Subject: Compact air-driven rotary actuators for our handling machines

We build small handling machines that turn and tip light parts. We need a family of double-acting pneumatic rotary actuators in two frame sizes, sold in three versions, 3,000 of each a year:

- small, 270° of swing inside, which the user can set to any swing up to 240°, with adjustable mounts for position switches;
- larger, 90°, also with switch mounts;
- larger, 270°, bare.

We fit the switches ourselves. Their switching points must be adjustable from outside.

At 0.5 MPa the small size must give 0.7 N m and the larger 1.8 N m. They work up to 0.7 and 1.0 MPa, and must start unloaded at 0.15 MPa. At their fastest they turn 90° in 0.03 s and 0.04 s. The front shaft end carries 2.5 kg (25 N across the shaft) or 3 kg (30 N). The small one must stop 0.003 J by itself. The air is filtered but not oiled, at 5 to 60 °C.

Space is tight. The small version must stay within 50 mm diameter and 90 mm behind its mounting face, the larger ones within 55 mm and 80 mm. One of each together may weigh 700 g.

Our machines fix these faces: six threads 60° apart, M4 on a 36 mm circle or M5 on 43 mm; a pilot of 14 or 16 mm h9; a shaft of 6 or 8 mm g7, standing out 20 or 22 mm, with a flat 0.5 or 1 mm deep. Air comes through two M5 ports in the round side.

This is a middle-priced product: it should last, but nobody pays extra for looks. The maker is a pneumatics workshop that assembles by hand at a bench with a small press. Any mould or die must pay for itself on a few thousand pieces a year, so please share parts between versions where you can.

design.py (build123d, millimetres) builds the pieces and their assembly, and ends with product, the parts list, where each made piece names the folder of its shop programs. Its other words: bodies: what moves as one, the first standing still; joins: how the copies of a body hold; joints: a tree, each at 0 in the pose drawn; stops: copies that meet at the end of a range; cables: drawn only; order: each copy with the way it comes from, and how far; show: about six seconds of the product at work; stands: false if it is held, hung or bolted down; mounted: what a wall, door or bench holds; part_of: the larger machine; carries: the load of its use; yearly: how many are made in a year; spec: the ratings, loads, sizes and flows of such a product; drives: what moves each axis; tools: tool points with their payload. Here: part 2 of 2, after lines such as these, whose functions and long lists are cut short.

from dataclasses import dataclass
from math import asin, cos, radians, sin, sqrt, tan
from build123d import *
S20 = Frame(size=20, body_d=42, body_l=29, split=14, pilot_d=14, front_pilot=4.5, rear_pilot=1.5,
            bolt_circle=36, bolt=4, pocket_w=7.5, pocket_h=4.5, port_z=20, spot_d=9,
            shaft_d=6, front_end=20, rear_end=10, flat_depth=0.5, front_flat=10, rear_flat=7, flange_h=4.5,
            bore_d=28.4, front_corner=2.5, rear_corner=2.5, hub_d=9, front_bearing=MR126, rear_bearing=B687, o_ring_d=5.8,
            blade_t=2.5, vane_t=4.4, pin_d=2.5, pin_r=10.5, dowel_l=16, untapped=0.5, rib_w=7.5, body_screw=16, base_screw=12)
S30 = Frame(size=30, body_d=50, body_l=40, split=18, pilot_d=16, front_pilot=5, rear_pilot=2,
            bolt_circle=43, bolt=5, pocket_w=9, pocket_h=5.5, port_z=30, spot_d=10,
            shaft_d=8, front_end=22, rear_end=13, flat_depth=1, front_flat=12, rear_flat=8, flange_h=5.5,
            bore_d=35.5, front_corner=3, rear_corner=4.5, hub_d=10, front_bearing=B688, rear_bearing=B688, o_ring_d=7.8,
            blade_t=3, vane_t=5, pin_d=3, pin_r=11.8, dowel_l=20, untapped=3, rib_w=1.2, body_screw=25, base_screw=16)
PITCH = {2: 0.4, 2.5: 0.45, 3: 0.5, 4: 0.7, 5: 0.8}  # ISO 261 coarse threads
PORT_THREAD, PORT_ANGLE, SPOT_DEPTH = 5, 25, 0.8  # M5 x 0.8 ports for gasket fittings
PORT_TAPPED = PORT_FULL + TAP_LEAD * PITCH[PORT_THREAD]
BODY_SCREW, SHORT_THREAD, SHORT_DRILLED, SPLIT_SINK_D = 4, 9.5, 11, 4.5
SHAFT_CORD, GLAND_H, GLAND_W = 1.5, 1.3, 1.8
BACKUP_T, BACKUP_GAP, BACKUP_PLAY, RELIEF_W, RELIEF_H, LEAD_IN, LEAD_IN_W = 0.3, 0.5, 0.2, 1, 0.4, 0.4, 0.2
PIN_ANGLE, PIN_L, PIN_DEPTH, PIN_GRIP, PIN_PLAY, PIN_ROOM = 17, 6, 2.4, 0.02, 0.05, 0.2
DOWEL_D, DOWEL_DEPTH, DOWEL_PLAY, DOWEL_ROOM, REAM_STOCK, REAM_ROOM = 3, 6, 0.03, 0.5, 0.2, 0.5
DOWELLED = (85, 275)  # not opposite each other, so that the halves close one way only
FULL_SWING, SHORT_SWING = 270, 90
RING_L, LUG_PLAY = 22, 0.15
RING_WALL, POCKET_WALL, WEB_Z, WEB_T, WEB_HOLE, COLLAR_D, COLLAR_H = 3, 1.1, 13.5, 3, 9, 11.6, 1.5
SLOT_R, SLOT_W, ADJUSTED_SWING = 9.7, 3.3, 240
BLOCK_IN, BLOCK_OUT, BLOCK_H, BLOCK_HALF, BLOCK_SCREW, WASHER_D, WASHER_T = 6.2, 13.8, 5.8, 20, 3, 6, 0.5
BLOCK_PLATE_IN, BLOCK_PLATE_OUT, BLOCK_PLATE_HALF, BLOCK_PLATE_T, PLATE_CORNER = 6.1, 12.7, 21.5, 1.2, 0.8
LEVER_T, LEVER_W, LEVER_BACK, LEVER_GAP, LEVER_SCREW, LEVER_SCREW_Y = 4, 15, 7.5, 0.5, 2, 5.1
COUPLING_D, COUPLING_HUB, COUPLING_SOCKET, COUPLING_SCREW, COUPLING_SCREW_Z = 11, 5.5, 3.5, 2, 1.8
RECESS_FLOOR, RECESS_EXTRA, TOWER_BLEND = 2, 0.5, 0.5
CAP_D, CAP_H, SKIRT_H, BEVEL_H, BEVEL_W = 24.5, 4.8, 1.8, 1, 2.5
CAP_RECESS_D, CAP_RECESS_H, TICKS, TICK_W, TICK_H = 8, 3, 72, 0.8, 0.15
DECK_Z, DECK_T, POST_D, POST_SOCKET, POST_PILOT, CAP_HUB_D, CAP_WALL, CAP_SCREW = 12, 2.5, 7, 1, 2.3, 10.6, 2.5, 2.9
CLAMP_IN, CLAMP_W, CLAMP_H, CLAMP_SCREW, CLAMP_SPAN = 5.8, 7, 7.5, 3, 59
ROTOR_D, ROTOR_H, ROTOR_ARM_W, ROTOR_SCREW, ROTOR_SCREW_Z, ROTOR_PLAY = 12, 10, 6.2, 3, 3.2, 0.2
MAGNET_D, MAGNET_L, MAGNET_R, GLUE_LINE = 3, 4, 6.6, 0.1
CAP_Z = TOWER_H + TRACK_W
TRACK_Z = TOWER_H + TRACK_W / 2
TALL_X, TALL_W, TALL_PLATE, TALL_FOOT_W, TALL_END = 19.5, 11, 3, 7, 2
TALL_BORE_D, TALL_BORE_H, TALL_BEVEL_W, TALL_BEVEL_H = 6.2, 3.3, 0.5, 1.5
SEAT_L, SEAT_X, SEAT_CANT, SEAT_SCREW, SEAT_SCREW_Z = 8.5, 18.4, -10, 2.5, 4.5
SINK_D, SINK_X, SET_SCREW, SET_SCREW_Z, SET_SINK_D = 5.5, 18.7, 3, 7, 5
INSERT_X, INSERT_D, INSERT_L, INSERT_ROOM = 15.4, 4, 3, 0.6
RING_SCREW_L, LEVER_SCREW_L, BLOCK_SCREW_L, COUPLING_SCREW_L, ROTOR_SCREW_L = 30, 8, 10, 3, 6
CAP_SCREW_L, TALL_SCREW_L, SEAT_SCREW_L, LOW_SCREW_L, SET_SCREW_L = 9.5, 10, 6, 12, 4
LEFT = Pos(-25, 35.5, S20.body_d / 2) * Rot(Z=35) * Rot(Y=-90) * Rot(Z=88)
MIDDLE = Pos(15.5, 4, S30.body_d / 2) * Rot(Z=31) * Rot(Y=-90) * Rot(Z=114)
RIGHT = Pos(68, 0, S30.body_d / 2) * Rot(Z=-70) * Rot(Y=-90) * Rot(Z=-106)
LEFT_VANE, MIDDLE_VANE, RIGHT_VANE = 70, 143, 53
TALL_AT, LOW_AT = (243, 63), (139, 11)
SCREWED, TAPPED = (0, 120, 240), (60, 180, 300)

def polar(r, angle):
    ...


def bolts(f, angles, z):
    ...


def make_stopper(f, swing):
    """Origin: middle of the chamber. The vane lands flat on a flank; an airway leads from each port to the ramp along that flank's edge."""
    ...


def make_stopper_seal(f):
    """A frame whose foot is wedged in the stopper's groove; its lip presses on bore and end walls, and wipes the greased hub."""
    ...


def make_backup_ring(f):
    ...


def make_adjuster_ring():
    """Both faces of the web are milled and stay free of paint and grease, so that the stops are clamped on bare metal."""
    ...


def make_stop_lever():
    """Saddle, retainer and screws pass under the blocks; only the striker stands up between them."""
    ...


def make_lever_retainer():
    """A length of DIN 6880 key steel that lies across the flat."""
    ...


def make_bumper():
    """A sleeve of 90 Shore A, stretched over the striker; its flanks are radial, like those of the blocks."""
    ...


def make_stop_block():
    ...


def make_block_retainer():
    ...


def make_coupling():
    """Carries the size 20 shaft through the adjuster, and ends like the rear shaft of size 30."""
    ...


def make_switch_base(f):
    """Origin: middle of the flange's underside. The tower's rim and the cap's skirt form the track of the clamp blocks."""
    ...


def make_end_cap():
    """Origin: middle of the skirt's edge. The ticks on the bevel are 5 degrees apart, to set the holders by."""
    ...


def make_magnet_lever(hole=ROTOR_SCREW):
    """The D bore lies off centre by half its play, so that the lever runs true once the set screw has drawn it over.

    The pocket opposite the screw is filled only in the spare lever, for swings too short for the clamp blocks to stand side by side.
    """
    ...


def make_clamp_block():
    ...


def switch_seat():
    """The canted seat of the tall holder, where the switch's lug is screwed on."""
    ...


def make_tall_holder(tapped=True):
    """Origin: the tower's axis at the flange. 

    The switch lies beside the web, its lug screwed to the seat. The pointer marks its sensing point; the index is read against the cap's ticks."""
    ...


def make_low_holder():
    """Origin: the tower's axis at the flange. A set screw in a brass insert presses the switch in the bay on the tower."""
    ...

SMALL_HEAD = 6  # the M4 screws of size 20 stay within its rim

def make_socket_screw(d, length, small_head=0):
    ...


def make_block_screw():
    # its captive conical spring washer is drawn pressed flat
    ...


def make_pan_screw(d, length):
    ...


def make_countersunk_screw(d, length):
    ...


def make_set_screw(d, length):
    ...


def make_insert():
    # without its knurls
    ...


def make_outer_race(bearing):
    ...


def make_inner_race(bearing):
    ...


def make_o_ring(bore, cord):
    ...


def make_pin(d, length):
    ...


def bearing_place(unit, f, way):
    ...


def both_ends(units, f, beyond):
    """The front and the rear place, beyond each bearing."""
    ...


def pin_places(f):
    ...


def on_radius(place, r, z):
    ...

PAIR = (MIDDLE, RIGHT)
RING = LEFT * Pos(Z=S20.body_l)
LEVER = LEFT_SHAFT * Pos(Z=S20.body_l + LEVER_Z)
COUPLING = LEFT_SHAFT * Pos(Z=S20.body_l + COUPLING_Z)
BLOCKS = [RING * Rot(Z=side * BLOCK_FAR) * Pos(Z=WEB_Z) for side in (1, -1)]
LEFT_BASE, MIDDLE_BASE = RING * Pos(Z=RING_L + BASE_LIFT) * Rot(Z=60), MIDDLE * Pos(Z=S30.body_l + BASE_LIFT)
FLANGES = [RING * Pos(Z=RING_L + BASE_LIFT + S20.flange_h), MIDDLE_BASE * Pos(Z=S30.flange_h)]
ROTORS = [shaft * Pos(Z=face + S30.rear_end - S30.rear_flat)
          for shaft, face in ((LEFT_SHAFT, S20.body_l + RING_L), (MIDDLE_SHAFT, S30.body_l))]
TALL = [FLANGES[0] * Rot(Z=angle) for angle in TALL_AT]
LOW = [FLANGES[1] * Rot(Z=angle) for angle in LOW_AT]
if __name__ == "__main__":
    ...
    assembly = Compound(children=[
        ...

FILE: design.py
        RIGHT * Pos(Z=S30.middle) * make_stopper(S30, FULL_SWING),  # Stopper 30-1
        *[unit * Pos(Z=S30.middle) * make_stopper_seal(S30) for unit in PAIR],  # Stopper seal 30
        *[unit * Pos(at) * make_pin(S30.pin_d, PIN_L) for unit in PAIR for at in pin_places(S30)],  # Stopper pin 30
        *[bearing_place(unit, S30, way) * make_outer_race(S30.bearing(way)) for unit in PAIR for way in (-1, 1)],  # Bearing outer 30
        *[bearing_place(unit, S30, way) * make_inner_race(S30.bearing(way)) for unit in PAIR for way in (-1, 1)],  # Bearing inner 30
        *[at * make_backup_ring(S30) for at in both_ends(PAIR, S30, RELIEF_H - BACKUP_T / 2)],  # Backup ring 30
        *[at * make_o_ring(S30.o_ring_d, SHAFT_CORD) for at in both_ends(PAIR, S30, RELIEF_H + GLAND_W - SHAFT_CORD / 2)],  # Shaft O ring 30
        *[unit * Pos(at) * make_pin(DOWEL_D, S30.dowel_l) for unit in PAIR for at in bolts(S30, DOWELLED, S30.split - DOWEL_DEPTH)],  # Body dowel 30
        *[unit * Pos(at) * make_socket_screw(BODY_SCREW, S30.body_screw) for unit in PAIR for at in bolts(S30, SCREWED, S30.body_l - S30.pocket_h)],  # Body screw 30
        RING * make_adjuster_ring(),  # Adjuster ring-1
        *[RING * Pos(at) * make_socket_screw(S20.bolt, RING_SCREW_L, SMALL_HEAD) for at in bolts(S20, TAPPED, RING_L - S20.pocket_h)],  # Ring screw
        LEVER * make_stop_lever(),  # Stop lever-1
        on_radius(LEVER, S20.flat_x, LEVER_T / 2) * make_lever_retainer(),  # Lever retainer-1
        *[on_radius(LEVER, S20.flat_x + LEVER_T, LEVER_T / 2) * Pos(Y=side * LEVER_SCREW_Y) * make_socket_screw(LEVER_SCREW, LEVER_SCREW_L) for side in (1, -1)],  # Lever screw
        LEVER * Pos(Z=LEVER_T) * make_bumper(),  # Bumper-1
        *[at * Pos(Z=-BLOCK_H) * make_stop_block() for at in BLOCKS],  # Stop block
        *[at * Pos(Z=WEB_T) * make_block_retainer() for at in BLOCKS],  # Block retainer
        *[at * Pos(SLOT_R, 0, WEB_T + BLOCK_PLATE_T) * make_block_screw() for at in BLOCKS],  # Block screw
        COUPLING * make_coupling(),  # Coupling-1
        on_radius(COUPLING, S20.flat_x + COUPLING_SCREW_L, COUPLING_SCREW_Z) * make_set_screw(COUPLING_SCREW, COUPLING_SCREW_L),  # Coupling screw-1
        *[at * make_magnet_lever() for at in ROTORS],  # Magnet lever
        *[at * Pos(MAGNET_R, 0, ROTOR_H - MAGNET_L) * make_pin(MAGNET_D, MAGNET_L) for at in ROTORS],  # Magnet
        *[on_radius(at, S30.flat_x + ROTOR_SCREW_L, ROTOR_SCREW_Z) * make_set_screw(ROTOR_SCREW, ROTOR_SCREW_L) for at in ROTORS],  # Magnet lever screw
        LEFT_BASE * make_switch_base(S20),  # Switch base 20-1
        *[LEFT_BASE * Pos(at) * make_pan_screw(S20.bolt, S20.base_screw) for at in bolts(S20, TAPPED, RECESS_FLOOR)],  # Base screw 20
        MIDDLE_BASE * make_switch_base(S30),  # Switch base 30-1
        *[MIDDLE_BASE * Pos(at) * make_pan_screw(S30.bolt, S30.base_screw) for at in bolts(S30, TAPPED, RECESS_FLOOR)],  # Base screw 30
        *[at * Pos(Z=CAP_Z) * make_end_cap() for at in FLANGES],  # End cap
        *[at * Pos(Z=CAP_Z + CAP_H - CAP_RECESS_H) * make_pan_screw(CAP_SCREW, CAP_SCREW_L) for at in FLANGES],  # Cap screw
        *[at * Pos(Z=TRACK_Z) * make_clamp_block() for at in TALL + LOW],  # Clamp block
        *[at * make_tall_holder() for at in TALL],  # Tall holder
        *[on_radius(at, TALL_X - TALL_BORE_H, TRACK_Z) * make_pan_screw(CLAMP_SCREW, TALL_SCREW_L) for at in TALL],  # Tall holder screw
        *[at * switch_seat().location * make_pan_screw(SEAT_SCREW, SEAT_SCREW_L) for at in TALL],  # Switch screw
        *[at * make_low_holder() for at in LOW],  # Low holder
        *[on_radius(at, SINK_X, TRACK_Z) * make_countersunk_screw(CLAMP_SCREW, LOW_SCREW_L) for at in LOW],  # Low holder screw
        *[on_radius(at, INSERT_X + INSERT_L, SET_SCREW_Z) * make_insert() for at in LOW],  # Holder insert
        *[on_radius(at, INSERT_X + INSERT_L, SET_SCREW_Z) * make_set_screw(SET_SCREW, SET_SCREW_L) for at in LOW],  # Switch set screw
    ])


# ---------------------------------------------------------------- product

def point(place, *at):
    return [round(v, 4) for v in (place * Pos(*at)).position]


def heading(place, *way):
    return [round(v, 6) for v in (place * Pos(*way)).position - place.position]


def copies(name, *numbers):
    return [f"{name}-{n}" for n in numbers]


def made(name, material, finish):
    return {name: {"folder": name.lower().replace(" ", "_"), "material": material, "finish": finish}}


def special_screw(kind, d, length, start=0, washer=0, finish="nickel steel"):
    return {"bought": f"{kind} M{d}x{length}", "material": "steel", "finish": finish,
            "threads": [{"male": True, "d": d, "pitch": PITCH[d], "from": [0, 0, -start], "to": [0, 0, washer - length]}]}


def bearing_pieces(name, s, b):
    race = {"bought": f"ball bearing {b.name}, {b.bore} x {b.outside} x {b.width}", "material": "steel", "finish": "steel"}
    return {f"{name} outer {s}": {**race, "grams": 0.85 * b.grams}, f"{name} inner {s}": {**race, "grams": 0.15 * b.grams}}


def races(s, k):
    """The outer and the inner ring of bearing k of a frame size; the even ones lie in the rear halves."""
    name, k = ("Rear bearing", 1) if (s, k) == (S20.size, 2) else ("Bearing", k)
    return [f"{name} outer {s}-{k}", f"{name} inner {s}-{k}"]


def frame_pieces(f):
    s = f.size
    return {**made(f"Front body {s}", "aluminium 6061-T6", BRIGHT), **made(f"Rear body {s}", "aluminium 6061-T6", BRIGHT),
            **made(f"Vane shaft {s}", "steel C45", "nickel steel"), **made(f"Vane seal {s}", "rubber NBR", "black rubber"),
            **made(f"Stopper {s}", "PBT-GF30", "white plastic"), **made(f"Stopper seal {s}", "rubber NBR", "black rubber"),
            **made(f"Backup ring {s}", "stainless steel 304", "stainless steel"), **made(f"Switch base {s}", "PA6-GF30", GREY),
            f"Stopper pin {s}": {"bought": f"ISO2338 {f.pin_d}x{PIN_L}"},
            **bearing_pieces("Bearing", s, f.front_bearing),
            f"Shaft O ring {s}": {"bought": f"ORING {f.o_ring_d}x{SHAFT_CORD}", "material": "rubber NBR"},
            f"Body dowel {s}": {"bought": f"ISO2338 {DOWEL_D}x{f.dowel_l}"},
            f"Base screw {s}": special_screw("nylon-patched small-head cross-recess pan screw", f.bolt, f.base_screw)}


def put(names, place, way=(0, 0, 1), travel=45):
    return {"put": names, "from": heading(place, *way), "travel": travel}


def actuator_steps(name, unit, f, n, stopper):
    """Copy n of a frame size: both halves take their O-ring, bearing and pins, then vane and stopper go in between as one.

    Bearings, O-rings, chamber, lips and hub sleeve are greased for life with a lithium-soap pneumatic grease, NLGI 2.
    A filler strip covers each flat while it passes its O-ring. The dowels guide the rear half before the lips' round corners
    lead into its bore; its split face carries a film of anaerobic flange sealant.
    """
    s, front, rear = f.size, 2 * n - 1, 2 * n

    def fittings(k, way):
        return [put([f"Shaft O ring {s}-{k}"], unit, way), put([f"Backup ring {s}-{k}"], unit, way),
                put(races(s, k), unit, way),
                put(copies(f"Stopper pin {s}", 2 * k - 1, 2 * k), unit, way)]

    return [put([f"Front body {s}-{n}"], unit), *fittings(front, (0, 0, 1)), put(copies(f"Body dowel {s}", front, rear), unit),
            {"group": f"{name} vane", "steps": [
                {"put": [f"Vane shaft {s}-{n}"]},
                {"put": [f"Vane seal {s}-{n}"], "in_place": "poured"},  # vulcanised on in its mould
                {"group": f"{name} stopper", "steps": [
                    {"put": [stopper]},
                    {"put": [f"Stopper seal {s}-{n}"], "in_place": "opened"}]},  # an endless frame, stretched on
                put([f"@{name} stopper"], unit, (1, 0, 0), 30)]},
            put([f"@{name} vane"], unit, travel=70),
            {"group": f"{name} rear half", "steps": [{"put": [f"Rear body {s}-{n}"]}, *fittings(rear, (0, 0, -1))]},
            put([f"@{name} rear half"], unit), put(copies(f"Body screw {s}", 3 * n - 2, 3 * n - 1, 3 * n), unit)]


def adjuster_steps():
    out = (1, 0, 0)
    return [put(["Stop lever-1"], LEVER), put(["Bumper-1"], LEVER), put(["Lever retainer-1"], LEVER),
            put(copies("Lever screw", 1, 2), LEVER, out, 8), put(["Coupling-1"], LEVER), put(["Coupling screw-1"], LEVER, out, 6),
            {"group": "adjuster", "steps": [{"put": ["Adjuster ring-1"]}, put(copies("Stop block", 1, 2), RING, (0, 0, -1)),
                                            put(copies("Block retainer", 1, 2), RING), put(copies("Block screw", 1, 2), RING)]},
            put(["@adjuster"], RING), put(copies("Ring screw", 1, 2, 3), RING)]


def switch_steps(n, f, kind, places):
    """Each clamp block is started on its holder's screw in the open; they go over the tower's rim together, and the cap shuts them in."""
    unit, out = FLANGES[n - 1], (1, 0, 0)
    steps = [{"group": f"magnet lever {n}", "steps": [{"put": [f"Magnet lever-{n}"]}, put([f"Magnet-{n}"], unit)]},
             put([f"@magnet lever {n}"], unit), put([f"Magnet lever screw-{n}"], ROTORS[n - 1], out, 8),
             put([f"Switch base {f.size}-1"], unit), put(copies(f"Base screw {f.size}", 1, 2, 3), unit)]
    for k, place in enumerate(places, 1):
        fittings = {"Tall": [put([f"Switch screw-{k}"], place, (*polar(1, SEAT_CANT), 0), 8)],
                    "Low": [put([f"Holder insert-{k}"], place, out, 8), put([f"Switch set screw-{k}"], place, out, 8)]}
        steps += [{"group": f"{kind} holder {k}", "steps": [{"put": [f"{kind} holder-{k}"]}, *fittings[kind],
                                                           put([f"{kind} holder screw-{k}"], place, out, 15),
                                                           put([f"Clamp block-{2 * n - 2 + k}"], place, (-1, 0, 0), 8)]},
                  put([f"@{kind} holder {k}"], unit)]
    return [*steps, put([f"End cap-{n}"], unit), put([f"Cap screw-{n}"], unit)]


def hinge(name, place, z, low, high, **more):
    return {"name": name, "type": "hinge", "on": "housings", "moves": name, "at": point(place, 0, 0, z),
            "axis": heading(place, 0, 0, 1), "range": [low, high], **more}


def holder_hinges(kind, n, angles, base):
    """Each holder slides round the tower until its clamp block meets the other's."""
    apart = (angles[1] - angles[0]) % 360
    return [hinge(f"{kind.lower()} holder {k}", FLANGES[n - 1], TRACK_Z, gap + CLAMP_SPAN - 360, gap - CLAMP_SPAN,
                  holds_by=[f"Clamp block-{2 * n - 2 + k}", base])
            for k, gap in ((1, apart), (2, 360 - apart))]


def airways(unit, f, swing, bar):
    """From each port to the face of the vane at its stop."""
    flank = 180 - swing / 2 - 5
    return [{"of": "air", "bar": bar, "bore": 1,
             "in": point(unit, *polar(f.body_d / 2 - PORT_TAPPED, side * PORT_ANGLE), f.port_z),
             "out": point(unit, *polar(f.pin_r, side * flank), f.middle)} for side in (1, -1)]


BUILDS = ((20, 1), (30, 1), (30, 2))  # frame size and copy
BRIGHT, GREY = "anodised aluminium", "#aeaba0 plastic"
LEFT_RANGE = [180 + side * ADJUSTED_SWING / 2 - LEFT_VANE for side in (-1, 1)]
MIDDLE_RANGE = [180 + side * SHORT_SWING / 2 - MIDDLE_VANE for side in (-1, 1)]
RIGHT_RANGE = [180 + side * FULL_SWING / 2 - RIGHT_VANE for side in (-1, 1)]

product = {
    "name": "Pneumatic vane rotary actuators CDRB2BWU20-270, CDRB2BW30-90 and CRB2BW30-270",
    "yearly": 3000,
    "pieces": {
        # The bearings are bought with static ratings of 295 N (MR126), 510 N (687) and 710 N (688A) at least.
        **frame_pieces(S20), **bearing_pieces("Rear bearing", S20.size, S20.rear_bearing), **frame_pieces(S30),
        **made("Wide stopper 30", "PBT-GF30", "white plastic"),
        **made("Adjuster ring", "aluminium A380", "#8f8170 paint"),
        **made("Stop lever", "sintered steel", "blackened steel"), **made("Lever retainer", "steel C45", "blackened steel"),
        **made("Bumper", "rubber NBR", "black rubber"),
        **made("Stop block", "sintered steel", "blackened steel"), **made("Block retainer", "spring steel", "blackened steel"),
        **made("Coupling", "aluminium 6061-T6", "aluminium"), **made("Magnet lever", "PA6-GF30", "black plastic"),
        **made("End cap", "PA6-GF30", GREY), **made("Clamp block", "aluminium 6063-T6", "aluminium"),
        **made("Tall holder", "PA6-GF30", GREY), **made("Low holder", "PA6-GF30", GREY),
        # Body, ring, lever, coupling and magnet lever screws go in with thread-locker
        # Body and ring screws are tightened to 2 N m, block screws to 1.3, lever screws to 0.25 and holder screws to 0.2.
        # Base screws take 0.25 N m over the drag of the patch that locks them, which keeps the plastic under their heads to 15 MPa.
        "Body screw 20": special_screw("small-head socket cap screw", BODY_SCREW, S20.body_screw),
        "Body screw 30": {"bought": f"ISO4762 M{BODY_SCREW}x{S30.body_screw}", "finish": "nickel steel"},
        "Ring screw": special_screw("small-head socket cap screw", S20.bolt, RING_SCREW_L),
        "Lever screw": {"bought": f"ISO4762 M{LEVER_SCREW}x{LEVER_SCREW_L}"},
        "Block screw": special_screw("12.9 socket cap screw with captive conical washer", BLOCK_SCREW, BLOCK_SCREW_L, washer=WASHER_T,
                                     finish="blackened steel"),
        "Coupling screw": {"bought": f"ISO4026 M{COUPLING_SCREW}x{COUPLING_SCREW_L}"},
        "Magnet lever screw": {"bought": f"ISO4026 M{ROTOR_SCREW}x{ROTOR_SCREW_L}"},
        "Magnet": {"bought": f"MAGNET {MAGNET_D}x{MAGNET_L}"},
        "Cap screw": {"bought": f"TAPPING {CAP_SCREW}x{CAP_SCREW_L}", "finish": "nickel steel"},
        "Tall holder screw": {"bought": f"ISO7045 M{CLAMP_SCREW}x{TALL_SCREW_L}", "finish": "nickel steel"},
        "Switch screw": {"bought": f"ISO7045 M{SEAT_SCREW}x{SEAT_SCREW_L}", "finish": "nickel steel"},
        "Low holder screw": special_screw("cross-recess countersunk screw ISO 7046", CLAMP_SCREW, LOW_SCREW_L, (SINK_D - CLAMP_SCREW) / 2),
        "Holder insert": {"bought": f"INSERT M{SET_SCREW}x{INSERT_L}"},
        "Switch set screw": {"bought": f"ISO4026 M{SET_SCREW}x{SET_SCREW_L}"},
    },
    "bodies": {
        "housings": ["Front body 20-1", "Front body 30-1", "Front body 30-2"],
        "left shaft": ["Vane shaft 20-1", "Vane seal 20-1", "Bearing inner 20-1", "Rear bearing inner 20-1", "Stop lever-1", "Lever retainer-1",
                       *copies("Lever screw", 1, 2), "Bumper-1", "Coupling-1", "Coupling screw-1",
                       "Magnet lever-1", "Magnet-1", "Magnet lever screw-1"],
        "middle shaft": ["Vane shaft 30-1", "Vane seal 30-1", *copies("Bearing inner 30", 1, 2),
                         "Magnet lever-2", "Magnet-2", "Magnet lever screw-2"],
        "right shaft": ["Vane shaft 30-2", "Vane seal 30-2", *copies("Bearing inner 30", 3, 4)],
        **{f"stop {k}": [f"Stop block-{k}", f"Block retainer-{k}", f"Block screw-{k}"] for k in (1, 2)},
        **{f"tall holder {k}": [f"Tall holder-{k}", f"Tall holder screw-{k}", f"Switch screw-{k}", f"Clamp block-{k}"] for k in (1, 2)},
        **{f"low holder {k}": [f"Low holder-{k}", f"Low holder screw-{k}", f"Holder insert-{k}", f"Switch set screw-{k}",
                               f"Clamp block-{k + 2}"] for k in (1, 2)},
    },
    "joins": [
        *[[f"Vane seal {copy}", f"Vane shaft {copy}", "overmould"] for copy in ("20-1", "30-1", "30-2")],
        # The outer rings are pressed in; the inner rings are a push fit, captive behind the shaft's shoulders
        *[[race, seat, "press"] for s, n in BUILDS for k, half in ((2 * n - 1, "Front"), (2 * n, "Rear"))
          for race, seat in zip(races(s, k), (f"{half} body {s}-{n}", f"Vane shaft {s}-{n}"))],
        *[[f"Stopper pin {s}-{4 * n - k}", f"{half} body {s}-{n}", "press"] for s, n in BUILDS
          for k, half in enumerate(("Rear", "Rear", "Front", "Front"))],
        *[[f"Body dowel {s}-{k}", f"Front body {s}-{n}", "press"] for s, n in BUILDS for k in (2 * n - 1, 2 * n)],
        # Anaerobic flange sealant shuts the split from bore to rim; the screws carry the load
        *[[f"Rear body {s}-{n}", f"Front body {s}-{n}", "glue"] for s, n in BUILDS],
        *[[f"Magnet-{k}", f"Magnet lever-{k}", "glue"] for k in (1, 2)],
        ["Bumper-1", "Stop lever-1", "press"],  # stretched over the striker, and captive under the ring's web
        *[[f"Holder insert-{k}", f"Low holder-{k}", "press"] for k in (1, 2)],  # knurled, and pressed in hot
    ],

    "joints": [
        hinge("left shaft", LEFT, S20.middle, *LEFT_RANGE),
        hinge("middle shaft", MIDDLE, S30.middle, *MIDDLE_RANGE),
        hinge("right shaft", RIGHT, S30.middle, *RIGHT_RANGE),
        # A stop is set with the switch unit off, a holder from outside; each moves only while its screw is slack
        hinge("stop 1", RING, WEB_Z, -ADJUSTED_SWING / 2, 0, holds_by=["Block retainer-1", "Adjuster ring-1"], after={"left shaft": 180 - LEFT_VANE}),
        hinge("stop 2", RING, WEB_Z, 0, ADJUSTED_SWING / 2, holds_by=["Block retainer-2", "Adjuster ring-1"], after={"left shaft": 180 - LEFT_VANE}),
        *holder_hinges("Tall", 1, TALL_AT, "Switch base 20-1"),
        *holder_hinges("Low", 2, LOW_AT, "Switch base 30-1"),
    ],
    "stops": [
        {"joint": "left shaft", "at": LEFT_RANGE[0], "between": ["Bumper-1", "Stop block-2"]},
        {"joint": "left shaft", "at": LEFT_RANGE[1], "between": ["Bumper-1", "Stop block-1"]},
        *[{"joint": "middle shaft", "at": end, "between": ["Vane seal 30-1", "Wide stopper 30-1"]} for end in MIDDLE_RANGE],
        *[{"joint": "right shaft", "at": end, "between": ["Vane seal 30-2", "Stopper 30-1"]} for end in RIGHT_RANGE],
    ],
    # The vanes give 1.68 and 4.11 N m per MPa; the greased seals drag 0.14 and 0.22 N m at a friction of 0.15.
    "drives": [
        {"joint": "left shaft", "by": ["Rear body 20-1", "Vane shaft 20-1"], "rated": 0.7, "peak": 1.0, "speed": 3000, "brake": False},
        {"joint": "middle shaft", "by": ["Rear body 30-1", "Vane shaft 30-1"], "rated": 1.8, "peak": 3.8, "speed": 2250, "brake": False},
        {"joint": "right shaft", "by": ["Rear body 30-2", "Vane shaft 30-2"], "rated": 1.8, "peak": 3.8, "speed": 2250, "brake": False},
    ],
    "tools": [
        {"on": "Vane shaft 20-1", "at": point(LEFT, 0, 0, -S20.front_end), "payload_kg": 2.5},
        {"on": "Vane shaft 30-1", "at": point(MIDDLE, 0, 0, -S30.front_end), "payload_kg": 3},
        {"on": "Vane shaft 30-2", "at": point(RIGHT, 0, 0, -S30.front_end), "payload_kg": 3},
    ],
    # The only supply is air, from the machine's 5/2 valve to the two M5 ports of each build; its dump valve is the stop.
    # No switch is fitted in the holders, so there is no rail, board or lead.
    "cables": [],
    "order": [
        {"group": "left build", "steps": [*actuator_steps("left", LEFT, S20, 1, "Stopper 20-1"), *adjuster_steps(),
                                          *switch_steps(1, S20, "Tall", TALL)]},
        {"group": "middle build", "steps": [*actuator_steps("middle", MIDDLE, S30, 1, "Wide stopper 30-1"),
                                            *switch_steps(2, S30, "Low", LOW)]},
        {"group": "right build", "steps": actuator_steps("right", RIGHT, S30, 2, "Stopper 30-1")},
        *[{"put": [f"@{side} build"], "from": [0, 0, 1], "travel": 60} for side in ("left", "right", "middle")],
    ],
    "show": [
        {"move": {"left shaft": LEFT_RANGE[1], "middle shaft": MIDDLE_RANGE[1], "right shaft": RIGHT_RANGE[1]}, "seconds": 1},
        {"move": {"left shaft": LEFT_RANGE[0], "middle shaft": MIDDLE_RANGE[0], "right shaft": RIGHT_RANGE[0]}, "seconds": 1},
        {"move": {"stop 1": -90, "tall holder 1": -33, "low holder 1": 86}, "seconds": 1.2},
        {"move": {"left shaft": LEFT_RANGE[1] - 90, "middle shaft": MIDDLE_RANGE[1], "right shaft": RIGHT_RANGE[1]}, "seconds": 1},
        {"move": {"left shaft": 0, "middle shaft": 0, "right shaft": 0}, "seconds": 1},
        {"move": {"stop 1": 0, "tall holder 1": 0, "low holder 1": 0}, "seconds": 1},
    ],
    "carries": [{"on": ["Vane shaft 20-1"], "newtons": 25}, {"on": ["Vane shaft 30-1"], "newtons": 30}, {"on": ["Vane shaft 30-2"], "newtons": 30}],
    "stands": False, "mounted": ["Front body 20-1", "Front body 30-1", "Front body 30-2"], "part_of": "pneumatic handling machine",
    "spec": {
        "grams": 615,
        "mates": [["Front body 20-1", "PCD 36"], ["Front body 30-1", "PCD 43"], ["Rear body 20-1", "M5"], ["Rear body 30-1", "M5"]],
        "loads": [{"in": "Rear body 20-1", "bar": 7}, {"in": "Rear body 30-1", "bar": 10}, {"in": "Rear body 30-2", "bar": 10},
                  {"joint": "left shaft", "newton_metres": 1.05}, {"joint": "middle shaft", "newton_metres": 3.8},
                  {"joint": "right shaft", "newton_metres": 3.8}],
        "flows": [*airways(LEFT, S20, FULL_SWING, 7), *airways(MIDDLE, S30, SHORT_SWING, 10), *airways(RIGHT, S30, FULL_SWING, 10)],
    },
}
